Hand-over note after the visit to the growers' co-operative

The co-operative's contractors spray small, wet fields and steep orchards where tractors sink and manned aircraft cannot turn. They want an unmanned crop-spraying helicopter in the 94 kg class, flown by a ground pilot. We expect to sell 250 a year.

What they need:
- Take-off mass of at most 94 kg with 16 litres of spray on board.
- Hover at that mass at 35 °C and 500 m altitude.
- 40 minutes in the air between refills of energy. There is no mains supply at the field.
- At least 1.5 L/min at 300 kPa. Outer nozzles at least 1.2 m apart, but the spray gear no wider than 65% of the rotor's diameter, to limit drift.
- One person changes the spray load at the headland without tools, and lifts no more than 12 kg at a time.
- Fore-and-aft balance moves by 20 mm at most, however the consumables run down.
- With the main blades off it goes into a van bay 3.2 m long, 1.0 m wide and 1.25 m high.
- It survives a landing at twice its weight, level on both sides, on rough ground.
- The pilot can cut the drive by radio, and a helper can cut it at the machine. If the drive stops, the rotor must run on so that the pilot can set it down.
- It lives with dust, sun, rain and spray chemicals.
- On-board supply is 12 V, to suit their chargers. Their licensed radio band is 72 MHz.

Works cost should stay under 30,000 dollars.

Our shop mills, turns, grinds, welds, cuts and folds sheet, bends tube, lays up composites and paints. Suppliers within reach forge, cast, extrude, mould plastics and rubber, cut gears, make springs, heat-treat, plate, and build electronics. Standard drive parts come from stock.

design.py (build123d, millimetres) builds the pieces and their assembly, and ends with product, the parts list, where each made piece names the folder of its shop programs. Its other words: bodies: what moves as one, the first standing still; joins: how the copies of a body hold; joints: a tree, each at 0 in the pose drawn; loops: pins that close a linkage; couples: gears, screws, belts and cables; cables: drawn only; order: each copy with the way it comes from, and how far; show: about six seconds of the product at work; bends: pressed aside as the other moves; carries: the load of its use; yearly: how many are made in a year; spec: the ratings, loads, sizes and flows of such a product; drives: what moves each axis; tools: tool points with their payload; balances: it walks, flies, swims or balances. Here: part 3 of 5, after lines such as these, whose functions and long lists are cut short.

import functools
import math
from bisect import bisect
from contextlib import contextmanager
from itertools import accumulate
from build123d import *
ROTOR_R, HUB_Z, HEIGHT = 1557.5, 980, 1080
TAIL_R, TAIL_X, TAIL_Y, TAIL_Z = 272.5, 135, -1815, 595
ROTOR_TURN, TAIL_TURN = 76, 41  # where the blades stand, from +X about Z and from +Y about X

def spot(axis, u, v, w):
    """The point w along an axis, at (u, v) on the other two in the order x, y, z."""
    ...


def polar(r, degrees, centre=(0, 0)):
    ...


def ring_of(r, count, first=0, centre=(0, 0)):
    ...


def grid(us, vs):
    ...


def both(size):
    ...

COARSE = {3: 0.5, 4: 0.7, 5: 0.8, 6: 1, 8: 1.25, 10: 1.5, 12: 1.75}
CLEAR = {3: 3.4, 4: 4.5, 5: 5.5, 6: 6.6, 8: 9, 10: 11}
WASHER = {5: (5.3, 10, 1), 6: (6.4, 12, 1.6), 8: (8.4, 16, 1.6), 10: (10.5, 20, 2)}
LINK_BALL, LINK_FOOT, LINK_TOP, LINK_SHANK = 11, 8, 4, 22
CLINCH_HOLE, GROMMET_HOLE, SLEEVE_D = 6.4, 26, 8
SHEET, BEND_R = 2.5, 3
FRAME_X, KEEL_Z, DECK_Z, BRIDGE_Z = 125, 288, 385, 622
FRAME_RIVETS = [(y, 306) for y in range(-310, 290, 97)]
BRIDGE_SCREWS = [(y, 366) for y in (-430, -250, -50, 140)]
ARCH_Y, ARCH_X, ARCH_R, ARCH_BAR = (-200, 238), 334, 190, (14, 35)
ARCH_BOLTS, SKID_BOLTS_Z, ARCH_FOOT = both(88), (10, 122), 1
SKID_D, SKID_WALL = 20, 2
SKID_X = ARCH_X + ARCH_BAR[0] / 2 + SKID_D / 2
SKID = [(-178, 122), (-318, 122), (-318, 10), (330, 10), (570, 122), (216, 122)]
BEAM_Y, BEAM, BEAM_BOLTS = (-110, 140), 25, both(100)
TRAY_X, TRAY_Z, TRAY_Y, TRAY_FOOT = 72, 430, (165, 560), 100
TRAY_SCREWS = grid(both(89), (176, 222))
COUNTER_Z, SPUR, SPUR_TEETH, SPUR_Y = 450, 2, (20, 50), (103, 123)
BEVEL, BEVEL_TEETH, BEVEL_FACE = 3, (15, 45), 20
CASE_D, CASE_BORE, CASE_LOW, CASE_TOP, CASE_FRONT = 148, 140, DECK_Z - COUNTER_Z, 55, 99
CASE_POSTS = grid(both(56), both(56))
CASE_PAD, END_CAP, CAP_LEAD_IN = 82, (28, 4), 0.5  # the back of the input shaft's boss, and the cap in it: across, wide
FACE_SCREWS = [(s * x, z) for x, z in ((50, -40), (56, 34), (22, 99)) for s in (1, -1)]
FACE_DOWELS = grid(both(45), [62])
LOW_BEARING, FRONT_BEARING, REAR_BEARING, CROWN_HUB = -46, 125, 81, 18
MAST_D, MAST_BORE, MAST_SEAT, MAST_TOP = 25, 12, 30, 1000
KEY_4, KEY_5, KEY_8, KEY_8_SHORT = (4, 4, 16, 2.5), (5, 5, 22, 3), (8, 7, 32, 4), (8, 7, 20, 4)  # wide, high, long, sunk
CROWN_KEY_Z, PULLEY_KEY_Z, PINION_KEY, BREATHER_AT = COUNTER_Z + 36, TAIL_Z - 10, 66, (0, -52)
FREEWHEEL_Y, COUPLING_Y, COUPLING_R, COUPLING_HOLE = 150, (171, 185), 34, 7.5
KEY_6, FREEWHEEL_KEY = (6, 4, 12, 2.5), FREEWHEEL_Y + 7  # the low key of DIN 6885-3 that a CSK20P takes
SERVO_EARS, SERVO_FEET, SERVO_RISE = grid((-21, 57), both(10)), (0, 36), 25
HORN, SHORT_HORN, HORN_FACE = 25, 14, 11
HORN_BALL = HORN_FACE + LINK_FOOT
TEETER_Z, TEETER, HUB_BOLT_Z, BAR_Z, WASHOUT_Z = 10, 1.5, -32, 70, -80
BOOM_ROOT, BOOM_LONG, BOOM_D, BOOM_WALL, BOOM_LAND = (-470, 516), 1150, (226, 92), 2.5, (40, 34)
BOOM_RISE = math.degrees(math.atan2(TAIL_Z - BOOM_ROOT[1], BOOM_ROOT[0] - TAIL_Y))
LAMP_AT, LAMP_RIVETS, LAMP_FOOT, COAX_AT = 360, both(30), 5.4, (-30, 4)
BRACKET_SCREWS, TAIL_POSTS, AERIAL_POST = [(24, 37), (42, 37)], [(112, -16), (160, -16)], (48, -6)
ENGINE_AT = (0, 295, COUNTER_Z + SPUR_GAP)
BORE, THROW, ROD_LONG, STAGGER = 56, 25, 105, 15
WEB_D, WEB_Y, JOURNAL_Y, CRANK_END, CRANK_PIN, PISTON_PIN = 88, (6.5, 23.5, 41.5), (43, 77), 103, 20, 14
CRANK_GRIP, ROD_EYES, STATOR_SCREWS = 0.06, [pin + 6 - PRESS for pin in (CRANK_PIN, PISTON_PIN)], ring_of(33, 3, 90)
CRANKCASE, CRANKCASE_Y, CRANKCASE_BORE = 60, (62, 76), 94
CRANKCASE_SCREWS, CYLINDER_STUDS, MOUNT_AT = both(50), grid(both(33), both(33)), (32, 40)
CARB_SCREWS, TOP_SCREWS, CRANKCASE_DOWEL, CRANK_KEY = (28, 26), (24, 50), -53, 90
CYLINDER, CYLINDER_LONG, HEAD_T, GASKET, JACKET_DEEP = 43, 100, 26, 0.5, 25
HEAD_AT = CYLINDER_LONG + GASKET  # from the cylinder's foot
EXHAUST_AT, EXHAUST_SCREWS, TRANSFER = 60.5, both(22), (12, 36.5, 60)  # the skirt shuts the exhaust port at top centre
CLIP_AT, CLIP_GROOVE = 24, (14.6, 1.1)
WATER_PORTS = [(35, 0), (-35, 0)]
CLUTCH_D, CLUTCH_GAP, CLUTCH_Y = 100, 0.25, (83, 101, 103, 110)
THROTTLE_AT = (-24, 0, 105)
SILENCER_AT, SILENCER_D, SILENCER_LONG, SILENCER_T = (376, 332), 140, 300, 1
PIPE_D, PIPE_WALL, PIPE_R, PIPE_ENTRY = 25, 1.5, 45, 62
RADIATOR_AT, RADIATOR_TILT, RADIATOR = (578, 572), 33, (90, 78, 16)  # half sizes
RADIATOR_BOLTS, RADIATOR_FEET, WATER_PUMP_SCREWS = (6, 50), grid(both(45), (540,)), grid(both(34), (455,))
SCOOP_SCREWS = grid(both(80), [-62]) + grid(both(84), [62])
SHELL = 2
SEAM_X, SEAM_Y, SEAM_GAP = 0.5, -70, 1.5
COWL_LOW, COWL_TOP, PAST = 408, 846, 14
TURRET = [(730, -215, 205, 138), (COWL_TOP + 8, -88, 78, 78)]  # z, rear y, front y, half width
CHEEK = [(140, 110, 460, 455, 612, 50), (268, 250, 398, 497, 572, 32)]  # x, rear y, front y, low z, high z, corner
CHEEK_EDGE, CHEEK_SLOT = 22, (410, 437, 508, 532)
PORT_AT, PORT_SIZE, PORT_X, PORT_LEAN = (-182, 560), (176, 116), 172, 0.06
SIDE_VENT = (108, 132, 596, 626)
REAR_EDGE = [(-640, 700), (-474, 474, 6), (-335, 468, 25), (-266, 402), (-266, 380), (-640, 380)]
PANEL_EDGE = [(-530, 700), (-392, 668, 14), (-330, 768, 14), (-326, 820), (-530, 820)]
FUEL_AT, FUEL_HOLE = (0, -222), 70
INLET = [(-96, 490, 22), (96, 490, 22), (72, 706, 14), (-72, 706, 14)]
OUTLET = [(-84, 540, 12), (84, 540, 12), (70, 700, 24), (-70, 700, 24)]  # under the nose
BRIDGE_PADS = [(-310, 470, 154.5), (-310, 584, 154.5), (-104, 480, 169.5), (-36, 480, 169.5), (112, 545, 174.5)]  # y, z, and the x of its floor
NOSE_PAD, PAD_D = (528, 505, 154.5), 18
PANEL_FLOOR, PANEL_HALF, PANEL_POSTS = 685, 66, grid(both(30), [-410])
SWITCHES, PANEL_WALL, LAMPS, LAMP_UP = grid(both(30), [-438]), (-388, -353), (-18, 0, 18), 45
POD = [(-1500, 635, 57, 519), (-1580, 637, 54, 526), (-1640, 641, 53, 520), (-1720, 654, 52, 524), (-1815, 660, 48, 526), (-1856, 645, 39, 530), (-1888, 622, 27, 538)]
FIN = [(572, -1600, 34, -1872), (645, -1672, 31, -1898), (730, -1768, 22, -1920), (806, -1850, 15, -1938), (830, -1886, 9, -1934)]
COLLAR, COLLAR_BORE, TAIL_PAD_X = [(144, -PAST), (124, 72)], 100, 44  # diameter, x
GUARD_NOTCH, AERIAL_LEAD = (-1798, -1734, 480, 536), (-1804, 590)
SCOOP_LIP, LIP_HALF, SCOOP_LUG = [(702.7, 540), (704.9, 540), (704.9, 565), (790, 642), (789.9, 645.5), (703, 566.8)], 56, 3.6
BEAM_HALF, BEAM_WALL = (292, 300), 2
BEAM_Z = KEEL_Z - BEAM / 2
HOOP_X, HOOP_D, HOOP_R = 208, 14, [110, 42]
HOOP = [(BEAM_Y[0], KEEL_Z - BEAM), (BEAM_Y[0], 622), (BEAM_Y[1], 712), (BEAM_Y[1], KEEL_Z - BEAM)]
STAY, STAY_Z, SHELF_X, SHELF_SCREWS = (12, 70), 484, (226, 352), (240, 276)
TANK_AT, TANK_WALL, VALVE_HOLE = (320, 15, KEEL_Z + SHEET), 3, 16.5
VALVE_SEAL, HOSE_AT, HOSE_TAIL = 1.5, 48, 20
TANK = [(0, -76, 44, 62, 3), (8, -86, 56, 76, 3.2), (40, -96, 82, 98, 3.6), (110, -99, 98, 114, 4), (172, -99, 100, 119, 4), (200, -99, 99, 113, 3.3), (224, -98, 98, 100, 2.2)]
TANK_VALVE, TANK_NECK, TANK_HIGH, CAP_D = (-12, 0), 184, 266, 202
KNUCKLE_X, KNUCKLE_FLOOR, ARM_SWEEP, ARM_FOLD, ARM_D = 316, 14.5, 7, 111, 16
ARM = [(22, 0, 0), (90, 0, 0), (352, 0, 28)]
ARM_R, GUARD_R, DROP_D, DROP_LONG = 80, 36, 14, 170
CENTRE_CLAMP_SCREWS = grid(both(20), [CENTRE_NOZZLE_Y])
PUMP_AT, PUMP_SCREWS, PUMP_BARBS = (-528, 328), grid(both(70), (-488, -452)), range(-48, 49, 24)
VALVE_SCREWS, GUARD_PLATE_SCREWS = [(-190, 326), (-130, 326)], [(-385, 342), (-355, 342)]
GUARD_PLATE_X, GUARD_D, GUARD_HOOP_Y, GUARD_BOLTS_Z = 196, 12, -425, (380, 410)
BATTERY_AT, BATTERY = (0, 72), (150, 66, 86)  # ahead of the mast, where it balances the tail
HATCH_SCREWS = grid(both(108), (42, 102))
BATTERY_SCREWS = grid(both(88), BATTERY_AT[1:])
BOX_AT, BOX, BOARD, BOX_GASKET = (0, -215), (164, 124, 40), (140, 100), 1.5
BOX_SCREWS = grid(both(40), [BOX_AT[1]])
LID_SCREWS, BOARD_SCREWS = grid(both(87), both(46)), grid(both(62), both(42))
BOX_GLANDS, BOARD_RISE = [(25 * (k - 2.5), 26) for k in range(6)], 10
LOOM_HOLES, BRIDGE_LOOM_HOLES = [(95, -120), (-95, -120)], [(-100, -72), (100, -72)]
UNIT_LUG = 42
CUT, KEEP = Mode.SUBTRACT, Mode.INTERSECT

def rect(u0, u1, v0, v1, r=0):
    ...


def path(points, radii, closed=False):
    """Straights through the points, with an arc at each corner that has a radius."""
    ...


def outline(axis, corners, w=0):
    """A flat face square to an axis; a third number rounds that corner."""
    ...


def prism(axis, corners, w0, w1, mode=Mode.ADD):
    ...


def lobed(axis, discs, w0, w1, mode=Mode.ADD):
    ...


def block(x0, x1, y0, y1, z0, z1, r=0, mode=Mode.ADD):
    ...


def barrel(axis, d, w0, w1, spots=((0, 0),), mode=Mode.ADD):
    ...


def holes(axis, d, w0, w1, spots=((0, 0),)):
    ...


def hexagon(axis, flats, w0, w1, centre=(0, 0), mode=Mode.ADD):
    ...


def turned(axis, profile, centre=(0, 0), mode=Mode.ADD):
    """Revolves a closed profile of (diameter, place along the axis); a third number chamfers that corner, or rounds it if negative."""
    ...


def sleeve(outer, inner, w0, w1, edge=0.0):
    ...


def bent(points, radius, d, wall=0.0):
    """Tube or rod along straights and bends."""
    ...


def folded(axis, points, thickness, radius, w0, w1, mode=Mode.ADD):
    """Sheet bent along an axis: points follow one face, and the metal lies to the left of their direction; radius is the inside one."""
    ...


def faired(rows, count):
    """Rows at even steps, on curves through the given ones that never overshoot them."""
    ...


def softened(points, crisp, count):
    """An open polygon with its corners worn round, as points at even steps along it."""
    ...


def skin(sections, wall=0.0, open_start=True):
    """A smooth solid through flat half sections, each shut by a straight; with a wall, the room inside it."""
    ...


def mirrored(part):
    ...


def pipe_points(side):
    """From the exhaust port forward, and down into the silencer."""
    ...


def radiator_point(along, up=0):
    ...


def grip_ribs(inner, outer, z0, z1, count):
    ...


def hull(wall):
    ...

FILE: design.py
def turret(wall):
    (z0, rear0, front0, half0), (z1, rear1, front1, half1) = TURRET
    along, across = (wall * math.hypot(1, size / (z1 - z0)) for size in (front0 - front1, half0 - half1))
    rows = [[a + (b - a) * k / 5 for a, b in zip(*TURRET)] for k in range(6)]
    return Solid.make_loft([outline("z", rect(across - half, half - across, rear + along, front - along, 0.9 * half - along), z + wall * k / 500).outer_wire() for k, (z, rear, front, half) in enumerate(rows)], ruled=True)


def cheek(wall):
    root, tip = CHEEK
    inset = [wall * math.hypot(1, (b - a) / (tip[0] - root[0])) * way for a, b, way in zip(root[1:5], tip[1:5], (1, -1, 1, -1))]
    rows = [root, [b + (a - b) * wall / (tip[0] - root[0]) for a, b in zip(root, tip)]]
    body = Solid.make_loft([outline("x", rect(*(v + d for v, d in zip(row[1:5], inset)), row[5] - wall * 1.15), row[0]).outer_wire() for row in rows], ruled=True)
    return body.fillet(CHEEK_EDGE - wall, body.faces().sort_by(Axis.X)[-1].edges())


def pads(spots, wall):
    """Flat dimples for the fasteners."""
    for y, z, x in spots:
        turned("x", [(0, x - wall), (PAD_D + 0.5 * wall, x - wall), (PAD_D + 0.5 * wall + 70, x - wall + 20), (0, x - wall + 20)], (y, z), CUT)

@functools.cache
def cowl_body(wall=0):
    """The right half of the body, or with a wall the room inside it, which is also the forming tool."""
    with BuildPart() as body:
        add(hull(wall))
        pads(BRIDGE_PADS + [NOSE_PAD], wall)
        add([turret(wall), cheek(wall)], clean=False)
    return body.part


@functools.cache
def cowl_skin():
    return cowl_body() - cowl_body(SHELL)


@functools.cache
def make_front_cowl_right():
    with BuildPart() as cowl:
        add(cowl_skin())
        block(SEAM_X, 300, SEAM_Y + SEAM_GAP / 2, 800, COWL_LOW, COWL_TOP, mode=KEEP)
        prism("z", INLET, 520, 760, CUT)
        prism("z", OUTLET, 400, 460, CUT)
        prism("x", rect(*CHEEK_SLOT, 11), 176, 270, CUT)
        prism("x", rect(*SIDE_VENT, 6), 150, 220, CUT)
        holes("x", CLEAR[5], 140, 190, [pad[:2] for pad in BRIDGE_PADS + [NOSE_PAD] if pad[0] > SEAM_Y])
    return cowl.part


def port_opening():
    return Face(Wire.make_ellipse(PORT_SIZE[0] / 2, PORT_SIZE[1] / 2, Plane((120, *PORT_AT), (0, 1, 0), (1, 0, 0))))


@functools.cache
def make_rear_cover_right():
    with BuildPart() as cover:
        add(cowl_skin())
        block(SEAM_X, 300, -640, SEAM_Y - SEAM_GAP / 2, COWL_LOW, COWL_TOP, mode=KEEP)
        prism("x", REAR_EDGE, -5, 200, CUT)
        prism("x", PANEL_EDGE, -5, 200, CUT)
        holes("z", FUEL_HOLE, 760, 860, [FUEL_AT])
        holes("x", CLEAR[5], 140, 190, [pad[:2] for pad in BRIDGE_PADS if pad[0] < SEAM_Y])
        extrude(port_opening(), 80, mode=CUT)
    return cover.part


def make_front_cowl_left():
    return mirrored(make_front_cowl_right())


def make_rear_cover_left():
    return mirrored(make_rear_cover_right())


def port_body(wall=0):
    rims = [Wire.make_ellipse(*(size / 2 * f - less - wall * k for size in PORT_SIZE), Plane.XY.offset(z)) for f, z, less, k in ((1, 8, 0.13, 2), (1, -9, 0.43, 2), (0.3, -32, 0, 2.4))]
    return Solid.make_loft(rims, ruled=True)


def make_side_port():
    """A funnel that draws air in under the rear cover; its rim follows the cover's side."""
    with BuildPart() as port:
        add(port_body())
        add(port_body(1.4), mode=CUT)
        split(bisect_by=Plane((0, 0, 1), z_dir=(PORT_LEAN, 0, -1)))
    return port.part


def recess(wall):
    """The right half of the room over the switches."""
    foot, top = PANEL_WALL
    with BuildPart() as room:
        prism("x", [(-560, PANEL_FLOOR - wall), (foot + 0.74 * wall, PANEL_FLOOR - wall, 6 + wall), (top + 1.05 * wall, PANEL_FLOOR + 115), (-560, PANEL_FLOOR + 115)], -PAST - 1, 100)
        prism("y", [(-PAST - 1, PANEL_FLOOR - 5), (PANEL_HALF + wall, PANEL_FLOOR - 5), (PANEL_HALF + wall + 4, PANEL_FLOOR + 115), (-PAST - 1, PANEL_FLOOR + 115)], -560, -300, KEEP)
    return room.part


def panel_wall():
    """Y runs up the recess's wall, and Z points out of it."""
    foot, top = PANEL_WALL
    return Plane((0, foot, PANEL_FLOOR), (1, 0, 0), (0, -115, top - foot)).location


def make_panel(drilled=True):
    """The dark recess behind the fuel cap, with the switches on its floor and the check lamps in its wall."""
    edge = [(y + dy, z + dz, *r) for (y, z, *r), (dy, dz) in zip(PANEL_EDGE, ((0, 0.8), (-0.5, 0.8), (-0.8, 0.2), (-0.8, 0), (0, 0)))]
    with BuildPart() as half:
        add(hull(0))
        add(hull(3) - recess(3), mode=CUT)
        prism("x", edge, 0, 200, KEEP)
        add(recess(0), mode=CUT)
        block(0, 100, -560, -456, PANEL_FLOOR - 10, PANEL_FLOOR + 30, mode=CUT)
    with BuildPart() as panel:
        add([half.part, mirrored(half.part)])
        holes("z", CLEAR[5], PANEL_FLOOR - 4, PANEL_FLOOR, PANEL_POSTS)
        holes("z", 12.4, PANEL_FLOOR - 4, PANEL_FLOOR, SWITCHES)
        if drilled:
            add([panel_wall() * Solid.make_cylinder(2.55, 6, Plane((x, LAMP_UP, -5))) for x in LAMPS], mode=CUT)
    return panel.part


def over_radiator(y, up=0):
    """The height of the radiator's face, or of a plane so far over it."""
    y0, z0 = radiator_point(0, RADIATOR[2])
    return z0 - (y - y0) * math.tan(math.radians(RADIATOR_TILT)) + up


def drafted(corners, grow):
    """Rises from the radiator's face on a plan outline, and grows by so much a side on its way up."""
    middle = [sum(c[k] for c in corners) / len(corners) for k in (0, 1)]
    plan = lambda d: [(x + d * math.copysign(1, x - middle[0]), y + d * math.copysign(1, y - middle[1])) for x, y, _ in corners]
    return Solid.make_loft([path([Vector(x, y, over_radiator(y, up)) for x, y in plan(d)], [r and r + d for *_, r in corners], True) for up, d in ((0, 0), (110, grow))], ruled=True)


def make_scoop(drilled=True):
    """Duct and bars over the radiator, with the lip that turns the rotor's wash into it."""
    inset = lambda d: [(x - math.copysign(d, x), y + math.copysign(d, 600 - y), 1.1 * r - d) for x, y, r in INLET]
    with BuildPart() as half:
        add(drafted(inset(0.5), -1.2))
        add(drafted(inset(4.1), 1.2), mode=CUT)
        for x in (0, 44):
            add(drafted(rect(x - 1.8, x + 1.8, INLET[0][1] + 1, INLET[2][1] - 1), -1.1))
        add(hull(0), mode=KEEP)
        block(0, 120, 480, 720, 440, 740, mode=KEEP)
    with BuildPart() as scoop:
        add([half.part, mirrored(half.part)])
        for side in (1, -1):
            for x, along in SCOOP_SCREWS[1::2]:
                y = radiator_point(along, RADIATOR[2])[0]
                prism("x", [(v, over_radiator(v, up)) for v, up in ((y - 6, 0), (y + 8, 0), (y + 7.9, SCOOP_LUG), (y - 5.9, SCOOP_LUG))], *sorted((side * (x - 7), side * (x + 7))))
        prism("x", SCOOP_LIP, *both(LIP_HALF))
        if drilled:
            add([Pos(0, *RADIATOR_AT) * Rot(-RADIATOR_TILT, 0, 0) * Solid.make_cylinder(CLEAR[4] / 2, 5, Plane((*at, RADIATOR[2] - 1))) for at in SCOOP_SCREWS], mode=CUT)
    return scoop.part


def blunted(body, toward, radius):
    end = body.faces().sort_by(Axis((0, 0, 0), toward))[-1]
    return body.fillet(radius, [max(end.edges(), key=lambda edge: edge.length)])


def pod(wall):
    sections = []
    for y, top, half, bottom in faired(POD, 26):
        middle, high = (top + bottom) / 2, (top - bottom) / 2
        corners = [(-PAST, top + 1), (0.46 * half, top - 1), (half, middle + 0.44 * high), (half, middle - 0.44 * high), (0.46 * half, bottom + 1), (-PAST, bottom - 1)]
        sections.append(softened([Vector(x, y + x * max(0, TAIL_Y - y) / 700, z) for x, z in corners], 0.25, 25))
    return blunted(skin(sections, wall), (0, -1, 0), 7 - wall)


def fin(wall):
    sections = []
    for z, front, half, rear in faired(FIN, 18):
        corners = [(-PAST, front + 2), (0.45 * half, front - 1), (1.1 * half, front + 0.35 * (rear - front)), (half, front + 0.7 * (rear - front)), (0.5 * half, rear + 1), (-PAST, rear - 2)]
        sections.append(softened([Vector(x, y, z - 0.08 * x) for x, y in corners], 0.25, 33))
    return blunted(skin(sections, wall, open_start=False), (0, 0, 1), 5 - wall)


def tail_spot(y, z):
    """From the tail case's frame to the product's."""
    return polar(z, 90 - BOOM_RISE, polar(y, -BOOM_RISE, (TAIL_Y, TAIL_Z)))


@functools.cache
def tail_body(wall=0, collar=True):
    with BuildPart() as body:
        add([pod(wall), fin(wall)], clean=False)
        pads([(*tail_spot(*post), TAIL_PAD_X) for post in TAIL_POSTS], wall)
        if collar:
            (d0, x0), (d1, x1) = COLLAR
            turned("x", [(0, x0 + 1 + wall), (d0 - 2.25 * wall, x0 + 1 + wall), (d1 - 1.8 * wall, x1 - wall, wall - 8), (0, x1 - wall)], (TAIL_Y, TAIL_Z + 4))
    return body.part


def tail_cover(collar):
    with BuildPart() as cover:
        add(tail_body(0, collar) - tail_body(SHELL, collar))
        block(SEAM_X, 100, -2000, POD[0][0] - 6, 480, 900, mode=KEEP)
        prism("x", rect(*GUARD_NOTCH, 8), 0, 100, CUT)
        holes("x", CLEAR[5], 30, 60, [tail_spot(*post) for post in TAIL_POSTS])
        holes("x", COLLAR_BORE if collar else 14, 20, 100, [(TAIL_Y, TAIL_Z + 4) if collar else tail_spot(*AERIAL_POST)])
        if not collar:
            holes("x", 6, 20, 100, [AERIAL_LEAD])
    return cover.part


def make_tail_cover_right():
    return tail_cover(True)


def make_tail_cover_left():
    return mirrored(tail_cover(False))


# ---------------------------------------------------------------- sprayer
def make_beam(rear):
    half = BEAM_HALF[not rear]
    with BuildPart() as beam:
        prism("x", rect(*both(BEAM / 2), *both(BEAM / 2), 2), -half, half)
        prism("x", rect(*both(BEAM / 2 - BEAM_WALL), *both(BEAM / 2 - BEAM_WALL)), -half, half, CUT)
        holes("z", CLEAR[6], 0, BEAM, grid(BEAM_BOLTS, [0]))
        holes("z", 11, -BEAM, 0, grid(BEAM_BOLTS, [0]))  # the screw's head passes here, so that it can't crush the tube
        holes("z", HOOP_D + 0.2, *both(BEAM), grid(both(HOOP_X), [0]))
        holes("y", CLEAR[4], *both(BEAM), grid(both(HOOP_X), [0]))
        holes("z", CLEAR[5], *both(BEAM), shelf := [(s * x, 0) for x in SHELF_SCREWS for s in (1, -1)])
        if not rear:
            holes("z", SLEEVE_D + 0.1, -BEAM, 0, shelf)  # the rear one is filled by the knuckles' tongues
    return beam.part


def make_hoop():
    with BuildPart() as hoop:
        bent([(0, y, z) for y, z in HOOP], HOOP_R, HOOP_D, 2)
        holes("y", CLEAR[4], -200, 200, [(0, BEAM_Z)])
        holes("x", CLEAR[5], *both(HOOP_D), grid(BEAM_Y, [STAY_Z]))
    return hoop.part


def make_tank_stay():
    d, long = STAY
    with BuildPart() as stay:
        turned("z", [(0, 0), (d, 0, 0.5), (d, long, -4), (0, long)])
        holes("z", 5, 0, 16)
    return stay.part


def make_shelf():
    inner, outer = SHELF_X
    y0, y1 = (y - TANK_AT[1] for y in BEAM_Y)
    with BuildPart() as shelf:
        prism("z", [(inner, y0 - 12, 4), (290, y0 - 12, 8), (outer, -40, 20), (outer, 40, 20), (290, y1 + 12, 8), (inner, y1 + 12, 4)], 0, SHEET)
        holes("z", CLEAR[5], 0, SHEET, grid(SHELF_SCREWS, (y0, y1)))
        holes("z", 25, 0, SHEET, [(TANK_AT[0] + TANK_VALVE[0], 0)])
    return shelf.part


def tank_body(wall=0, past=0):
    """Lofted through rounded sections, from its floor to its mouth."""
    rows = faired(TANK, 20)
    ring = lambda z, x0, x1, half, n: [Vector((x0 + x1) / 2 + (x1 - x0) / 2 * c * k, half * s * k, z) for t in range(32) for c, s in [polar(1, 11.25 * t)] for k in [(abs(c) ** n + abs(s) ** n) ** (-1 / n)]]
    sections, wires = [ring(*row) for row in rows], []
    for i, row in enumerate(sections):
        points = []
        for j, p in enumerate(row):
            rise = sections[min(i + 1, len(rows) - 1)][j] - sections[max(i - 1, 0)][j]
            normal = (row[(j + 1) % 32] - row[j - 1]).cross(rise).normalized()
            flat = Vector(normal.X, normal.Y, 0)
            points.append(p + rise * (wall / rise.Z * (i == 0)) - flat * (wall / flat.dot(flat)))
        wires.append(Wire([Edge.make_spline(points, periodic=True, parameters=list(range(33)))]))
    shoulder = rows[-1][0] - wall
    with BuildPart() as body:
        add(Solid.make_loft(wires))
        if wall:
            split(bisect_by=Plane.XY.offset(shoulder), keep=Keep.BOTTOM)
        turned("z", [(0, shoulder - 1), (TANK_NECK + 3, shoulder - 1), (TANK_NECK + 3, shoulder), (TANK_NECK - 2 * wall, shoulder, -1 - wall), (TANK_NECK - 2 * wall, TANK_HIGH + past), (0, TANK_HIGH + past)])
    return body.part


def make_spray_tank():
    with BuildPart() as tank:
        add(tank_body())
        add(tank_body(TANK_WALL, 1), mode=CUT)
        holes("z", VALVE_HOLE, 0, 10, [TANK_VALVE])
    return tank.part


def make_tank_cap(stock=0):
    """z = 0 is the tank's mouth; stock is what the mould leaves in the bore for the thread."""
    neck = TANK_NECK
    with BuildPart() as cap:
        turned("z", [(neck - 0.85 * stock, -22), (neck + 6, -22), (neck + 5, 3, -1), (neck - 3, 3), (neck - 5, 9, -3), (neck - 30, 9, -3), (neck - 36, 3), (30, 3), (26, 9, -3), (0, 9),
                     (0, 6), (21.5, 6), (25.5, 0), (neck - 32.5, 0), (neck - 26.5, 6), (neck - 10, 6), (neck - 8, 0), (neck - stock, 0)])
        grip_ribs(neck / 2 + 1.5, CAP_D / 2, -22, 1.5, 24)
        spoke = Solid.extrude_taper(outline("z", rect(13, neck / 2 - 15, -1.1, 1.1), 3), (0, 0, 5), 2)
        add([spoke.rotate(Axis.Z, 60 * k) for k in range(6)])
        holes("z", 2, 0, 9, [(7, 0)])  # vent
    return cap.part


def make_tank_valve(flange=0):
    """It shuts when its hose is unplugged. z = 0 is the tank's underside; the shoulder squeezes a flat seal against it. A flange's rim, where it has one, limits the squeeze."""
    seat = -0.8 * VALVE_SEAL
    with BuildPart() as valve:
        turned("z", [(6, -58), (9, -58), (9, -44), (18, -44), (18, -16), (24, -16, 1), (24, seat), (16, seat), (16, 11, 1), (6, 11)])
        if flange:
            turned("z", [(22, -5), (flange, -5), (flange, 0), (25, 0), (25, seat), (22, seat)])
    return valve.part


def make_hand_nut():
    """Holds a spray tank down on its shelf."""
    with BuildPart() as nut:
        turned("z", sleeve(44, 24, 0, 12, 1))
        holes("z", 9, 0, 12, ring_of(24, 8))
    return nut.part


def make_hose_tail():
    with BuildPart() as tail:
        turned("z", [(4.5, -4), (8.9, -4), (8.9, 0), (12, 0), (12, 3), (6.5, 3), (6.5, HOSE_TAIL - 6), (7.5, HOSE_TAIL - 6), (6, HOSE_TAIL), (4.5, HOSE_TAIL)])
    return tail.part


def make_knuckle_fork():
    """Its tongue sits in the rear beam; the origin is on the hinge."""
    end = BEAM_HALF[0] - KNUCKLE_X
    half = BEAM / 2 - BEAM_WALL - 0.1
    with BuildPart() as fork:
        prism("z", [(end, -BEAM / 2), (BEAM / 2, -BEAM / 2, 12), (BEAM / 2, BEAM / 2, 12), (end, BEAM / 2)], *both(BEAM / 2))
        block(SHELF_SCREWS[0] - KNUCKLE_X - 10, end, -half, half, -half, half)
        block(-KNUCKLE_FLOOR, 20, *both(BEAM), *both(6), mode=CUT)
        holes("z", CLEAR[5], *both(BEAM), [(x - KNUCKLE_X, 0) for x in SHELF_SCREWS])
        holes("z", 6.1, *both(BEAM))
    return fork.part


def make_knuckle_eye():
    with BuildPart() as eye:
        heel = [(Rot(0, 0, -ARM_SWEEP) * Pos(-KNUCKLE_FLOOR, y, 0)).position for y in (12, 6)]  # it stops the boom when open
        prism("z", [(-11, -11, 10.9), (56, -11), (56, 11), (4, 11, 8), *[(p.X, p.Y) for p in heel], (-11, 2, 3.3)], *both(6))
        block(18, 56, *both(11), *both(11))
        holes("z", 6.1, *both(6))
        holes("x", ARM_D + 0.1, ARM[0][0], 56)
    return eye.part


def make_spray_arm():
    with BuildPart() as arm:
        bent(ARM, ARM_R, ARM_D, 1.5)
    return arm.part


def arm_tip():
    rise = math.degrees(math.atan2(ARM[2][2], ARM[2][0] - ARM[1][0]))
    return Pos(ARM[2]) * Rot(0, -rise, 0), rise


def make_arm_elbow():
    """The origin is the arm's end; the drop tube hangs plumb from it."""
    with BuildPart() as elbow:
        turned("z", [(0, 12), (22, 12, 2), (22, -34), (0, -34)])
        add(Solid.make_cylinder(11.5, 30, Plane((0, 0, 0), z_dir=(-1, 0, 0))).rotate(Axis.Y, -arm_tip()[1]))
        add(Solid.make_cylinder(ARM_D / 2 + 0.1, 31, Plane((0, 0, 0), z_dir=(-1, 0, 0))).rotate(Axis.Y, -arm_tip()[1]), mode=CUT)
        holes("z", DROP_D + 0.2, -34, -10)
    return elbow.part


def make_drop_tube():
    with BuildPart() as tube:
        turned("z", sleeve(DROP_D, DROP_D - 3, -DROP_LONG + 24, 0))
        holes("x", 9, -DROP_D, 0, [(0, -HOSE_AT)])
    return tube.part


def make_centre_clamp():
    with BuildPart() as clamp:
        lobed("z", [(-20, 0, 7), (20, 0, 7)], -4, 0)
        barrel("z", 22, -26, 0)
        holes("z", DROP_D + 0.2, -26, -2)
        holes("z", CLEAR[5], -4, 0, grid(both(20), [0]))
    return clamp.part


def make_nozzle_body():
    """z = 0 is the end of the drop tube; the drip valve stands out along -X."""
    with BuildPart() as body:
        turned("z", [(DROP_D + 0.2, 14), (21, 14, 1), (21, -24), (16, -24), (16, -30), (6, -30), (6, 0), (DROP_D + 0.2, 0)])
        turned("x", [(0, -9), (14, -9), (14, -20), (25, -20), (25, -36, 2), (0, -36)], (0, -12))
    return body.part


def make_nozzle_tip():
    with BuildPart() as tip:
        turned("z", [(16, 6), (24, 6, 1), (24, -8), (12, -10), (10, -16), (1.2, -16), (1.2, -10), (6, -8), (6, 0), (16, 0)])
        for s in (1, -1):
            block(*both(2), *sorted((s * 11, s * 16)), -6, 5)
    return tip.part


def make_spray_pump():
    """Motor across the machine, two piston heads looking aft; the origin is on the motor's axis."""
    top, ahead = DECK_Z - SHEET - PUMP_AT[1], [y - PUMP_AT[0] for _, y in PUMP_SCREWS[:2]]
    with BuildPart() as pump:
        turned("x", [(0, -118), (70, -118, 6), (70, -96), (86, -92), (86, 92), (70, 96), (70, 118, 6), (0, 118)])
        for x in both(62):
            turned("y", [(0, 0), (62, 0), (62, -62, 3), (46, -62), (46, -59), (0, -59)], (x, -6))
        block(*both(82), 10, ahead[1] + 10, top - 30, top, 6)
        block(*both(60), -10, 60, -30, top - 20, 10)
        barrel("y", 9, 50, 76, grid(PUMP_BARBS, [-18]))
        holes("z", 5, top - 12, top, grid(both(70), ahead))
    return pump.part


def make_line_valve():
    """z = 0 lies on the frame's side; Y is up."""
    with BuildPart() as valve:
        block(*both(38), *both(14), 0, 5, 5)
        block(*both(22), -22, 26, 0, 52, 6)
        for x in both(19):
            turned("y", [(0, 8), (34, 8), (34, 58, 3), (18, 58), (18, 76, 2), (0, 76)], (x, 54))
        barrel("y", 9, -38, -22, grid(both(11), [36]))
        holes("z", CLEAR[5], 0, 5, grid(both(30), [0]))
    return valve.part


def make_guard_plate():
    """The right one."""
    y0, y1 = GUARD_PLATE_SCREWS[0][0] - 12, GUARD_PLATE_SCREWS[1][0] + 12
    with BuildPart() as plate:
        folded("y", [(FRAME_X, 352), (FRAME_X, 322), (GUARD_PLATE_X + SHEET, 322), (GUARD_PLATE_X + SHEET, 436)], SHEET, BEND_R, -446, y1)
        prism("x", [(-450, 320), (y0, 320), (y0, 356, 6), (-450, 366)], FRAME_X - 1, GUARD_PLATE_X + 5, CUT)
        holes("x", CLEAR[5], FRAME_X, FRAME_X + SHEET, GUARD_PLATE_SCREWS)
        holes("x", CLEAR[4], GUARD_PLATE_X, GUARD_PLATE_X + SHEET, grid([GUARD_HOOP_Y], GUARD_BOLTS_Z))
    return plate.part


def make_guard_plate_left():
    return mirrored(make_guard_plate())


def guard_points():
    x = GUARD_PLATE_X - GUARD_D / 2
    half = [(x, GUARD_HOOP_Y, 424), (x, GUARD_HOOP_Y, 322), (125, -560, 262)]
    return half + [(-x, y, z) for x, y, z in half[::-1]]


def make_pump_guard():
    with BuildPart() as guard:
        bent(guard_points(), GUARD_R, GUARD_D, 1.5)
        holes("x", CLEAR[4], *both(GUARD_PLATE_X), grid([GUARD_HOOP_Y], GUARD_BOLTS_Z))
    return guard.part


# ---------------------------------------------------------------- electrics
def make_battery():
    x, y, z = BATTERY
    with BuildPart() as battery:
        prism("y", [(-x / 2, 0), (x / 2, 0), (x / 2, z - 8, 3), (-x / 2, z - 8, 3)], *both(y / 2))
        barrel("z", 9, z - 8, z - 2, grid(both(55), [22]))
    return battery.part


def make_battery_strap():
    x, _, z = BATTERY
    with BuildPart() as strap:
        folded("y", [(-96, 0), (-x / 2, 0), (-x / 2, z - 8), (x / 2, z - 8), (x / 2, 0), (96, 0)], 1.5, 2, -10, 10)
        holes("z", CLEAR[5], 0, 2, grid(both(BATTERY_SCREWS[0][0]), [0]))
    return strap.part


def make_battery_hatch():
    with BuildPart() as hatch:
        block(*both(116), BATTERY_AT[1] - 48, BATTERY_AT[1] + 52, KEEL_Z - SHEET, KEEL_Z, 8)
        holes("z", CLEAR[5], KEEL_Z - SHEET, KEEL_Z, HATCH_SCREWS)
        holes("z", CLINCH_HOLE, KEEL_Z - SHEET, KEEL_Z, BATTERY_SCREWS)
    return hatch.part


def make_control_box(drilled=True):
    x, y, z = (BOX[0] / 2, BOX[1] / 2, BOX[2])
    with BuildPart() as box:
        for wall, mode in ((0, Mode.ADD), (3, CUT)):
            extrude(outline("z", rect(*both(x - wall), *both(y - wall), 6 - wall), z), z - wall, dir=(0, 0, -1), taper=1, mode=mode)
        for u, v in LID_SCREWS:
            block(*sorted((math.copysign(x - 1, u), u + math.copysign(5, u))), v - 6, v + 6, z - 2.5, z)
            turned("z", [(0, z - 9), (5.8, z - 9), (6, z - 2), (0, z - 2)], (u, v))
        for at in BOARD_SCREWS:
            turned("z", [(0, 2), (6.2, 2), (6, BOARD_RISE), (0, BOARD_RISE)], at)
        holes("z", 2.4, z - 9, z, LID_SCREWS)
        holes("z", 2.4, 1.5, BOARD_RISE, BOARD_SCREWS)
        holes("z", CLEAR[5], 0, 3, grid(both(BOX_SCREWS[0][0]), [0]))
        if drilled:
            holes("y", 12, y - 4, y, BOX_GLANDS)
    return box.part


def make_box_gasket():
    with BuildPart() as gasket:
        block(*both(BOX[0] / 2 + 10), *both(BOX[1] / 2), 0, BOX_GASKET, 6)
        block(*both(BOX[0] / 2 - 3), *both(BOX[1] / 2 - 3), 0, BOX_GASKET, 3, CUT)
        holes("z", CLEAR[3], 0, BOX_GASKET, LID_SCREWS)
    return gasket.part


def make_box_lid():
    with BuildPart() as lid:
        block(*both(BOX[0] / 2 + 10), *both(BOX[1] / 2), 0, SHEET, 6)
        holes("z", CLEAR[3], 0, SHEET, LID_SCREWS)
        holes("z", CLINCH_HOLE, 0, SHEET, grid(both(UNIT_LUG), [0]))
    return lid.part


def make_board():
    with BuildPart() as board:
        block(*both(BOARD[0] / 2), *both(BOARD[1] / 2), 0, 1.6, 3)
        holes("z", 3.2, 0, 1.6, BOARD_SCREWS)
    return board.part


def make_gland():
    with BuildPart() as gland:
        turned("z", [(7, -8), (12, -8), (12, 5.5), (16.7, 5.5), (16.7, 17), (12, 22), (7, 22)])
        hexagon("z", 15, 0, 3.5)
        holes("z", 7, -8, 22)
    return gland.part


def make_unit(wide, high):
    """A sealed box with a lug at each end."""
    with BuildPart() as unit:
        block(*both(34), *both(wide / 2), 0, high, 4)
        block(*both(49), *both(8), 0, 3, 4)
        holes("z", CLEAR[5], 0, 3, grid(both(UNIT_LUG), [0]))
    return unit.part


def make_tail_lamp():
    """Under the boom; z = 0 is the boom's skin."""
    with BuildPart() as lamp:
        block(*both(14), *both(42), -2, LAMP_FOOT, 5)
        holes("y", 194, -42, 42, [(0, -97)])  # the saddle
        block(*both(30), *both(22), 4, 30, 6)
        turned("y", [(0, -62), (44, -62, 8), (52, -30), (52, 50, 5), (0, 50)], (0, 44))
        holes("z", 4.1, 0, LAMP_FOOT, grid([0], LAMP_RIVETS))
        holes("z", 10, LAMP_FOOT, 80, grid([0], LAMP_RIVETS))
    return lamp.part


def make_toggle_switch():
    with BuildPart() as switch:
        block(*both(8), *both(14), -20, -3, 1)
        block(*both(3), *both(10), -27, -20)
        turned("z", [(0, -3), (12, -3), (12, 8), (4, 8), (6, 24, 1.5), (0, 24)])
    return switch.part


def make_push_switch():
    with BuildPart() as switch:
        turned("z", [(0, -20), (17, -20), (17, -3), (12, -3), (12, 7), (9, 7), (9, 13, 1), (0, 13)])
        block(*both(3), *both(5), -27, -20)
    return switch.part


def make_led():
    with BuildPart() as led:
        turned("z", [(0, 0), (5.8, 0), (5.8, 1), (5, 1), (5, 8.6, -2.4), (0, 8.6)])
        block(*both(1.5), *both(0.25), -4, 0)
    return led.part


# ---------------------------------------------------------------- where each copy stands, and the order of assembly
X, Y, Z = Vector(1, 0, 0), Vector(0, 1, 0), Vector(0, 0, 1)
PLACES, BODIES, JOINS, JOINTS, LOOPS, COUPLES, DRIVES = {}, {"frame": []}, [], [], [], [], []
ORDER = []
OPEN_STEPS = [ORDER]


def triple(v):
    return [round(c, 4) + 0 for c in Vector(v)]


def point(frame, *xyz):
    return (frame * Pos(*xyz)).position


def way(frame, direction):
    return point(frame, *direction) - frame.position


def facing(at, z_dir, x_dir=None):
    z_dir = Vector(z_dir).normalized()
    x_dir = Vector(x_dir) if x_dir else X if abs(z_dir.X) < 0.9 else Y
    return Plane(Vector(at), (x_dir - z_dir * x_dir.dot(z_dir)).normalized(), z_dir).location


def put(name, at, body="frame"):
    PLACES.setdefault(name, []).append(at)
    BODIES.setdefault(body, []).append(copy := f"{name}-{len(PLACES[name])}")
    return copy


def step(names, comes_from, travel):
    OPEN_STEPS[-1].append({"put": names} | ({"from": triple(Vector(comes_from).normalized()), "travel": travel} if comes_from and OPEN_STEPS[-1] else {}))


def and_then(*moves):
    """Lengthens the last step's way out by more straight moves."""
    last = OPEN_STEPS[-1][-1]
    last["path"] = [triple(Vector(last.pop("from")) * last.pop("travel")), *map(triple, moves)]


def fit(name, at, comes_from=None, body="frame", travel=60, **joins):
    """Places a copy as a step of its own; press=, glue= and so on name what it is joined to."""
    copy = put(name, at, body)
    step([copy], comes_from, travel)
    JOINS.extend([copy, other, how] for how, others in joins.items() for other in ([others] if isinstance(others, str) else others))
    return copy


@contextmanager
def group(name, comes_from, travel):
    OPEN_STEPS.append([])
    yield
    ORDER.append({"group": name, "steps": OPEN_STEPS.pop()})
    step(["@" + name], comes_from, travel)


def several(name, frame, axis, w, spots, sign=1, body="frame", travel=None, **joins):
    """Fasteners on one face of a frame, each with its Z along the axis; sign is the side that they come from."""
    out = way(frame, spot(axis, 0, 0, sign))
    names = [put(name, frame * facing(spot(axis, u, v, w), spot(axis, 0, 0, sign)), body) for u, v in spots]
    step(names, out, travel or (float(name.rpartition("x")[2]) + 3 if name[-1].isdigit() and "x" in name.split()[-1] else 14))
    JOINS.extend([copy, other, how] for how, other in joins.items() for copy in names)
    return names


def bearing(size, at, comes_from, shaft, seat, travel=30):
    """shaft and seat: (body, copy) of what each ring is pressed on or in."""
    rings = [put(f"Bearing {size} {ring}", at, body) for ring, (body, _) in (("inner", shaft), ("outer", seat))]
    step(rings, comes_from, travel)
    JOINS.extend([ring, copy, "press"] for ring, (_, copy) in zip(rings, (shaft, seat)) if copy)
    return rings


def retained(size, face, body):
    """Winds a spiral ring into its groove, against a bearing's face."""
    fit(f"Retaining ring {size}", face, None, body)
    OPEN_STEPS[-1][-1]["in_place"] = "opened"


def keyed(key, d, at, body):
    return fit("Key {}x{}x{}".format(*key), at * Pos(d / 2 - key[3], 0, 0), way(at, X), body, 10)


def joint(name, kind, on, moves, at, axis, span=None, **more):
    JOINTS.append({"name": name, "type": kind, "on": on, "moves": moves, "at": triple(at), "axis": triple(axis)} | ({"range": span} if span else {}) | more)


def ball_end(body, centre, bolt, toward, link):
    """A ball and its socket; bolt points from the lever to the screw's head."""
    along = (toward - centre).normalized()
    socket = facing(centre, bolt - along * bolt.dot(along), along)
    return put("Link ball", facing(centre, bolt), body), put("Link socket", socket, link), along


def link_rod(name, first, second):
    """The length and place of the rod between two balls, each (body, centre, bolt); its ends become joints."""
    (body_a, a, bolt_a), (body_b, b, bolt_b) = first, second
    length = round((b - a).length) - 2 * (LINK_SHANK - 8)
    joint(name, "ball", body_a, name, a, bolt_a)
    LOOPS.append({"between": [name, body_b], "type": "ball", "at": triple(b), "axis": triple(bolt_b)})
    return length, facing((a + b) / 2 + (b - a).normalized() * length / 2, b - a)


def ball_screw(body, centre, bolt):
    fit("Screw M4x20", facing(centre + bolt * LINK_TOP, bolt), bolt, body, 21)


def ball_link(name, first, second, comes_from, travel=25):
    (length, rod_at), a, b = link_rod(name, first, second), first[1], second[1]
    with group(name, comes_from, travel):
        fit(f"Rod M4x{length}", rod_at, None, name)
        for (body, centre, bolt), other in ((first, b), (second, a)):
            ball, socket, along = ball_end(body, centre, bolt, other, name)
            fit("Thin nut M4", facing(centre + along * LINK_SHANK, along), -along, name, 12)
            step([ball, socket], -along, 12)
    ball_screw(*second)
    ball_screw(*first)


def cable(d, finish, *points):
    """Straights with wide bends at the corners; a corner is (x, y, z) on the frame, or (x, y, z, body)."""
    spots, bodies = [Vector(tuple(p)[:3]) for p in points], [(*p, "frame")[3] for p in points]
    legs = [b - a for a, b in zip(spots, spots[1:])]
    room = [leg.length * (0.95 if k in (0, len(legs) - 1) else 0.48) for k, leg in enumerate(legs)]
    through = [(bodies[0], spots[0], legs[0])]
    for k in range(1, len(legs)):
        ease = min(room[k - 1], room[k], 10 * d)
        through += [(bodies[k], spots[k] + leg.normalized() * (side * ease), leg) for side, leg in ((-1, legs[k - 1]), (1, legs[k]))]
    return {"d": d, "finish": finish, "through": [[body, triple(at), triple(leg.normalized())] for body, at, leg in through + [(bodies[-1], spots[-1], legs[-1])]]}


WORLD = Location()


def copies(name, part):
    return [at * part for at in PLACES[name]]


def tapped(d, start, end, pitch=None, male=False):
    return {"male": male, "d": d, "pitch": pitch or COARSE[d], "from": list(start), "to": list(end)}


def threaded(d, start, end, pitch=None):
    return tapped(d, start, end, pitch, True)


def made(folder, material, finish, **more):
    return {"folder": folder, "material": material, "finish": finish} | more


def bought(name, material=None, finish=None, grams=None, **more):
    return {"bought": name} | ({"material": material, "finish": finish, "grams": grams} if material else {}) | more
HEAD_FRAME = Pos(0, 0, HUB_Z) * Rot(0, 0, ROTOR_TURN)
YOKE_FRAME = HEAD_FRAME * Pos(0, 0, TEETER_Z) * Rot(0, TEETER, 0) * Pos(0, 0, -TEETER_Z)
BOOM_FRAME = Pos(0, *BOOM_ROOT) * Rot(90 - BOOM_RISE, 0, 0)
CASE_FRAME = Pos(0, TAIL_Y, TAIL_Z) * Rot(-BOOM_RISE, 0, 0)
TAIL_FRAME = facing((TAIL_X, TAIL_Y, TAIL_Z), -X, (0, *polar(1, TAIL_TURN)))
TO_WINDOW = (12, 0, 70), (0, 190, 0), (120, 0, 0)  # from the tail servo out through the side of the bridge
HALVES, BENDS = {"A": Rot(0, 0, 0), "B": Rot(0, 0, 180)}, []


def bolted(d, length, frame, axis, head, nut, spots, body="frame", kind="Screw"):
    """Through bolts with their heads at one place along the axis and lock nuts at the other."""
    sign = 1 if head > nut else -1
    several(f"{kind} M{d}x{length}", frame, axis, head, spots, sign, body)
    several(f"Lock nut M{d}", frame, axis, nut, spots, -sign, body, length - abs(head - nut) + 2)


def posts(length, frame, axis, w, spots, sign):
    several(f"Standoff M5x{length:g}", frame, axis, w, spots, sign, travel=8)


def clinched(sheet, axis, w, spots, sign=-1, frame=WORLD):
    several("Clinch nut M5", frame, axis, w, spots, sign, travel=6, press=sheet)

def lay_landing_gear():
    keel = fit("Keel", WORLD)
    clinched(keel, "z", KEEL_Z + SHEET, CENTRE_CLAMP_SCREWS + HATCH_SCREWS, 1)
    for y in ARCH_Y:
        fit("Arch", Pos(0, y, 0), -Z, travel=30)
    bolted(8, 30, WORLD, "z", KEEL_Z + SHEET, KEEL_Z - ARCH_BAR[0], grid(ARCH_BOLTS, ARCH_Y))
    for side in (1, -1):
        several("Washer M6", WORLD, "x", side * (SKID_X - SKID_D / 2 - WASHER[6][2]), grid(ARCH_Y, SKID_BOLTS_Z[1:]), side)
        skid = fit("Skid", Pos(side * SKID_X, 0, 0), side * X, travel=30)
        for (y, z), out in ((SKID[0], 1), (SKID[-1], -1)):
            several("Skid plug", WORLD, "y", y, [(side * SKID_X, z)], out, press=skid)
        spots, face = grid(ARCH_Y, SKID_BOLTS_Z), SKID_X + SKID_D / 2
        several("Skid sleeve", WORLD, "x", side * (face - SKID_D), spots, side, travel=22)
        several("Washer M6", WORLD, "x", side * face, spots, side)
        several("Button screw M6x35", WORLD, "x", side * (face + WASHER[6][2]), spots, side)
    for name, y in zip(("Rear beam", "Front beam"), BEAM_Y):
        fit(name, Pos(0, y, BEAM_Z), -Z, travel=30)
    several("Screw M6x16", WORLD, "z", KEEL_Z - BEAM_WALL, grid(BEAM_BOLTS, BEAM_Y), -1, travel=45)
    several("Lock nut M6", WORLD, "z", KEEL_Z + SHEET, grid(BEAM_BOLTS, BEAM_Y))
    with group("deck", Z, 110):
        deck = fit("Deck", WORLD)
        for side in (1, -1):
            clinched(deck, "x", side * (FRAME_X - SHEET), BRIDGE_SCREWS + VALVE_SCREWS + GUARD_PLATE_SCREWS, -side)
        clinched(deck, "z", DECK_Z - SHEET, TRAY_SCREWS + BOX_SCREWS)
        several("Grommet", WORLD, "z", DECK_Z, LOOM_HOLES, press=deck)  # grommets snap in by their groove
    for side in (1, -1):
        several("Rivet 4x5", WORLD, "x", side * FRAME_X, FRAME_RIVETS, side, travel=12)


def lay_gearbox():
    case_at, lid_at, mast_at = Pos(0, 0, COUNTER_Z), Pos(0, 0, COUNTER_Z + CASE_TOP), Rot(0, 0, ROTOR_TURN)
    counter_turn = (ROTOR_TURN - 90) % (360 / BEVEL_TEETH[1]) * -BEVEL_TEETH[1] / BEVEL_TEETH[0]
    counter = facing((0, 0, COUNTER_Z), Y, Z) * Rot(0, 0, counter_turn)
    shaft_at = facing((0, 0, ENGINE_AT[2]), Y, Z) * Rot(0, 0, 180 / SPUR_TEETH[0] - counter_turn * SPUR_TEETH[1] / SPUR_TEETH[0])
    with group("gearbox", Z, 60):
        case = fit("Gear case", case_at)
        bearing("6005", case_at * Pos(0, 0, LOW_BEARING), Z, ("rotor", "Mast-1"), ("frame", case), 120)
        with group("countershaft", Y, 60):
            shaft = fit("Countershaft", counter, None, "counter")
            keyed(KEY_8_SHORT, 25, counter * Pos(0, 0, sum(SPUR_Y) / 2), "counter")
            fit("Spur wheel", counter, Y, "counter", 40, press=shaft)
            bearing("6004", counter * Pos(0, 0, FRONT_BEARING), Y, ("counter", shaft), ("frame", "Case front-1"))
            bearing("6205", counter * Pos(0, 0, REAR_BEARING), -Y, ("counter", shaft), ("frame", case), 50)
            keyed(KEY_5, 16, counter * Pos(0, 0, PINION_KEY), "counter")
            fit("Bevel pinion", counter, -Y, "counter", 35)
            fit("Pinion washer", counter * Pos(0, 0, 47.5), -Y, "counter", 10)
            several("Screw M6x16", counter, "z", 47.5, [(0, 0)], -1, "counter")
        with group("input shaft", Y, 50):
            shaft = fit("Input shaft", shaft_at, None, "input")
            bearing("6202", shaft_at * Pos(0, 0, CASE_FRONT - 11), -Y, ("input", shaft), ("frame", case))
            bearing("6004", shaft_at * Pos(0, 0, FRONT_BEARING), Y, ("input", shaft), ("frame", "Case front-1"), 45)
        several("Dowel 5x16", case_at, "y", CASE_FRONT - 10, FACE_DOWELS, travel=14, press=case)
        front = fit("Case front", case_at, Y, travel=70)
        several("Screw M5x16", case_at, "y", CASE_FRONT + 7, FACE_SCREWS)
        fit("Seal 20x35", shaft_at * Pos(0, 0, FRONT_BEARING + 15), Y, travel=30, press=front)
        keyed(KEY_6, 20, shaft_at * Pos(0, 0, FREEWHEEL_KEY), "input")
        with group("coupling", Y, 20):  # pressed on by the freewheel's inner ring, with an anvil on the shaft's rear end
            hub = fit("Coupling hub", shaft_at, None, "input")
            fit("Freewheel", shaft_at * Pos(0, 0, FREEWHEEL_Y), -Y, "input", 20, press=[hub, shaft])
            pins = several("Dowel 8x20", shaft_at, "z", COUPLING_Y[0] - 8, ring_of(COUPLING_R, 3), 1, "input", press=hub)
            fit("Coupling disc", shaft_at * Pos(0, 0, COUPLING_Y[0] + 1), Y, "input", 15, press=pins)
        fit("End cap", shaft_at * Pos(0, 0, CASE_PAD), -Y, travel=8, press=case)  # flush with the boss
        with group("mast", Z, 130):
            mast = fit("Mast", mast_at, None, "rotor")
            with group("lid", -Z, 145):
                lid = fit("Case lid", lid_at)
                fit("Seal 30x47", lid_at * Pos(0, 0, 23), Z, travel=12, press=lid)
                several("Breather", lid_at, "z", 6, [BREATHER_AT])
            bearing("6005", lid_at, -Z, ("rotor", mast), ("frame", lid), 130)
            keyed(KEY_8, MAST_D, mast_at * Pos(0, 0, CROWN_KEY_Z), "rotor")
            fit("Crown wheel", case_at * mast_at, -Z, "rotor", 115)
            fit("Mast spacer", case_at * Pos(0, 0, LOW_BEARING + 12), -Z, "rotor", 80)
        several("Screw M6x20", lid_at, "z", 6, CASE_POSTS)
        fit("Mast nut", case_at * Pos(0, 0, LOW_BEARING - 6), -Z, "rotor", 25)
        fit("Drain plug", facing((0, 0, DECK_Z), -Z), -Z, travel=15)
        keyed(KEY_8_SHORT, MAST_SEAT, mast_at * Pos(0, 0, PULLEY_KEY_Z), "rotor")
        fit("Mast pulley", mast_at * Pos(0, 0, TAIL_Z), Z, "rotor", 445)
        several("Set screw M6x10", mast_at, "y", MAST_SEAT / 2 + 10, [(0, TAIL_Z - 26)], 1, "rotor")
    several("Screw M8x20", WORLD, "z", DECK_Z - SHEET, CASE_POSTS, -1)
    joint("main rotor", "hinge", "frame", "rotor", (0, 0, HUB_Z), Z)
    joint("countershaft", "hinge", "frame", "counter", (0, REAR_BEARING, COUNTER_Z), Y)
    joint("input shaft", "hinge", "frame", "input", (0, FRONT_BEARING, ENGINE_AT[2]), Y)
    COUPLES.append({"follows": "countershaft", "drive": "main rotor", "ratio": -BEVEL_TEETH[1] / BEVEL_TEETH[0], "between": ["Bevel pinion-1", "Crown wheel-1"]})
    COUPLES.append({"follows": "input shaft", "drive": "countershaft", "ratio": -SPUR_TEETH[1] / SPUR_TEETH[0], "between": ["Input shaft-1", "Spur wheel-1"]})
    return way(shaft_at, X)


def lay_engine(coupling):
    """coupling is the way that the first pin of the gearbox's coupling stands."""
    at = Pos(ENGINE_AT)
    ends = {side: facing(ENGINE_AT, -side * Y, -side * Z) for side in (1, -1)}  # the right cylinder is the rear one
    joint("crankshaft", "hinge", "frame", "crank", point(at, 0, JOURNAL_Y[0] + 7, 0), Y)
    COUPLES.append({"follows": "crankshaft", "drive": "input shaft", "ratio": 1, "friction": True, "between": ["Clutch-1", "Clutch lining-1"]})
    with group("engine", Y, 40):
        web = fit("Centre web", ends[-1], None, "crank")
        for side, end in ends.items():
            name, out, half = "right" if side > 0 else "left", -side * Y, f"Crankcase-{1 if side > 0 else 2}"
            big = point(end, -THROW, 0, STAGGER)
            small = point(at, side * math.sqrt(ROD_LONG ** 2 - THROW ** 2), -side * STAGGER, 0)
            rod_at = facing(big, out, small - big)
            pin = fit("Crank pin", end * Pos(-THROW, 0, -WEB_Y[0]), out, "crank", 20, press=web)
            with group(name + " rod", out, 40):
                rod = fit("Con rod", rod_at, None, name + " rod")
                fit("Big end bearing", rod_at * Pos(0, 0, -8), out, name + " rod", 20, press=rod)
                fit("Small end bearing", rod_at * Pos(ROD_LONG, 0, -8), out, name + " rod", 20, press=rod)
            journal = fit("Crank end", end, out, "crank", 25, press=pin)
            bearing("6205", end * Pos(0, 0, JOURNAL_Y[0]), out, ("crank", journal), ("frame", half), 65)
            joint(name + " big end", "hinge", "crank", name + " rod", big, Y)
            joint(name + " piston", "slide", "frame", name + " piston", small, X, [-THROW - 3.1 * (side < 0), THROW + 3.1 * (side > 0)])
            LOOPS.append({"between": [name + " rod", name + " piston"], "at": triple(small), "axis": triple(Y)})
        fit("Crankcase", at * Rot(0, 0, 180), -Y, travel=110)
        fit("Dowel 5x14", at * facing((0, -7, CRANKCASE_DOWEL), Y), Y, travel=12, press="Crankcase-1")
        fit("Crankcase", at, Y, travel=110)
        for side, end in ends.items():
            name, out, half = "right" if side > 0 else "left", -side * Y, at * Rot(0, 0, 90 + 90 * side)
            several("Screw M6x70", half, "y", CRANKCASE_Y[0] - 6, grid(CRANKCASE_SCREWS[1:], CRANKCASE_SCREWS))
            fit("Seal 25x40", end * Pos(0, 0, JOURNAL_Y[0] + 17), out, travel=50, press=f"Crankcase-{1 if side > 0 else 2}")
            keyed(KEY_5, 16, end * Pos(0, 0, CRANK_KEY), "crank")
            foot = at * facing((side * (CRANKCASE + GASKET), -side * STAGGER, 0), side * X, Y)
            fit("Foot gasket", foot * Pos(0, 0, -GASKET), side * X, travel=70)
            piston_at = foot * Pos(0, 0, math.sqrt(ROD_LONG ** 2 - THROW ** 2) - CRANKCASE - GASKET) * Rot(0, 0, 90)
            piston = fit("Piston", piston_at, side * X, name + " piston", 40)
            fit("Piston pin", piston_at * facing((0, 0.2 - CLIP_AT, 0), Y), Y, name + " piston", 60, press=piston)
            clips = [put("Pin clip", piston_at * facing((0, s * (CLIP_AT + 0.05), 0), s * Y, Z), name + " piston") for s in (1, -1)]
            step(clips + [put("Piston ring", piston_at * Pos(0, 0, z), name + " piston") for z in (18.05, 23.05)], None, 0)
            OPEN_STEPS[-1][-1]["in_place"] = "opened"
            fit("Cylinder", foot, side * X, travel=80)
            fit("Head gasket", foot * Pos(0, 0, CYLINDER_LONG), side * X, travel=10)
            fit("Cylinder head", foot * Pos(0, 0, HEAD_AT), side * X, travel=10)
            several("Screw M8x130", foot, "z", HEAD_AT + HEAD_T - 10, CYLINDER_STUDS)
            several("Spark plug", foot, "z", HEAD_AT + HEAD_T, [(0, 0)], travel=22)
            step([put("Hose nipple", foot * Pos(*port, HEAD_AT + HEAD_T) * Rot(0, 0, 90 - 90 * side)) for port in WATER_PORTS], side * X, 14)
        rear, front = ends.values()
        fit("Clutch", rear, -Y, "crank", 40)
        with group("clutch drum", -Y, 35):
            drum_at = facing(ENGINE_AT, -Y, -coupling)
            drum = fit("Clutch drum", drum_at, None, "input")
            fit("Clutch lining", drum_at * Pos(0, 0, CLUTCH_Y[0]), Y, "input", 25, glue=drum)
            bearing("6805", drum_at * Pos(0, 0, CLUTCH_Y[2]), -Y, ("crank", "Clutch-1"), ("input", drum), 12)
            pins = several("Dowel 8x20", drum_at, "z", CLUTCH_Y[2], ring_of(COUPLING_R, 3), 1, "input", press=drum)
            JOINS.extend([pin, "Coupling disc-1", "press"] for pin in pins)
        stator = at * facing((0, CRANKCASE_Y[0], 0), Y, -X)
        fit("Generator stator", stator, Y, travel=45)
        several("Screw M4x16", stator, "z", 8, STATOR_SCREWS)
        with group("flywheel", Y, 45):
            wheel = fit("Flywheel", front, None, "crank")
            fit("Magnet ring", front * Pos(0, 0, CRANKCASE_Y[0] + 1), -Y, "crank", 20, glue=wheel)
        for end, z in ((rear, CLUTCH_Y[3]), (front, CRANK_END + 1)):
            fit("End washer", end * Pos(0, 0, z), way(end, Z), "crank", 15)
            several("Screw M6x20", end, "z", z + 3, [(0, 0)], 1, "crank")
        fit("Starter", at, Z, travel=40)
        several("Screw M5x25", at, "z", CRANKCASE + 14, grid(both(TOP_SCREWS[0]), TOP_SCREWS[1:]))
        step([put("Carburettor", at), put("Throttle lever", at * Pos(THROTTLE_AT), "throttle")], Z, 30)
        several("Screw M5x16", at, "z", CRANKCASE + 8, grid(both(CARB_SCREWS[0]), both(CARB_SCREWS[1])))
        mounts = grid(both(MOUNT_AT[0]), both(MOUNT_AT[1]))
        step([put("Engine mount", at * Pos(x, y, -CRANKCASE - 30)) for x, y in mounts], -Z, 15)
        clinched(fit("Engine tray", WORLD, -Z, travel=20), "z", TRAY_Z - SHEET, RADIATOR_FEET + WATER_PUMP_SCREWS)
        several("Screw M8x12", at, "z", TRAY_Z - SHEET - ENGINE_AT[2], mounts, -1)
    several("Screw M5x10", WORLD, "z", DECK_Z + SHEET, TRAY_SCREWS)
    joint("throttle", "hinge", "frame", "throttle", point(at, *THROTTLE_AT), X, [-45, 45])
    can = Pos(0, *SILENCER_AT) * Rot(PIPE_ENTRY - 90, 0, 0)
    ports = {side: facing(pipe_points(side)[0], Y, X) for side in (1, -1)}
    step([put("Exhaust gasket", port * Pos(0, 0, -GASKET)) for port in ports.values()], Y, 10)
    with group("silencer", Y, 120):
        shell = fit("Silencer shell", can)
        fit("Tail pipe", can * Pos(0, 0, -SILENCER_D / 2 - 70), way(can, -Z), travel=20, weld=shell)
        for side, port in ports.items():
            fit("Silencer end", can * facing((side * (SILENCER_LONG / 2 + 26), 0, 0), -side * X), side * X, travel=10, weld=shell)
            pipe = fit("Exhaust pipe " + ("right" if side > 0 else "left"), WORLD, way(can, Z), travel=15, weld=shell)
            fit("Exhaust flange", port, -Y, travel=10, weld=pipe)
    for port in ports.values():
        several("Screw M6x16", port, "z", 5, grid([0], EXHAUST_SCREWS))
    fit("Water pump", Pos(0, WATER_PUMP_SCREWS[0][1], TRAY_Z), Z, travel=20)
    several("Screw M5x10", WORLD, "z", TRAY_Z + 4, WATER_PUMP_SCREWS)
    bracket = fit("Radiator bracket", WORLD, Z, travel=20)
    for side in (1, -1):
        clinched(bracket, "x", side * RADIATOR[0], [NOSE_PAD[:2]], -side)
    several("Screw M5x10", WORLD, "z", TRAY_Z + SHEET, RADIATOR_FEET)
    radiator = Pos(0, *RADIATOR_AT) * Rot(-RADIATOR_TILT, 0, 0)
    fit("Radiator", radiator, way(radiator, Z))
    for side in (1, -1):
        several("Screw M5x12", radiator, "x", side * (RADIATOR[0] + SHEET), grid(RADIATOR_BOLTS, [0]), side)
    fit("Scoop", WORLD, way(radiator, Z), travel=20)
    several("Screw M4x12", radiator, "z", RADIATOR[2] + 3, SCOOP_SCREWS)


def lay_servo(name, x, y, side, floor, horn="Servo horn", upright=False, swing=30):
    """Gives the horn's ball: its body, its centre and the way of its screw."""
    z = floor + SERVO_RISE
    at = Pos(x, y, z) * Rot(0, 90 - 90 * side, 0)
    horn_at = at * Rot(-90 * upright, 0, 0)
    with group(name, Z, 20):
        fit("Servo mount", Pos(x + 20 - 20 * side, y, z))
        step(unit := [put("Servo case", at), put(horn, horn_at, name)], Z, 40)
        several("Screw M4x12", at, "x", -10, SERVO_EARS)
    several("Screw M5x12", WORLD, "z", floor - SHEET, [(x - 20 * side, y + along) for along in SERVO_FEET], -1)
    joint(name, "hinge", "frame", name, (x, y, z), -X, [-swing, swing])
    DRIVES.append({"joint": name, "by": unit, "rated": 2.5, "peak": 5, "speed": 400})
    return name, point(horn_at, HORN_BALL, -(HORN if horn == "Servo horn" else SHORT_HORN), 0), side * X
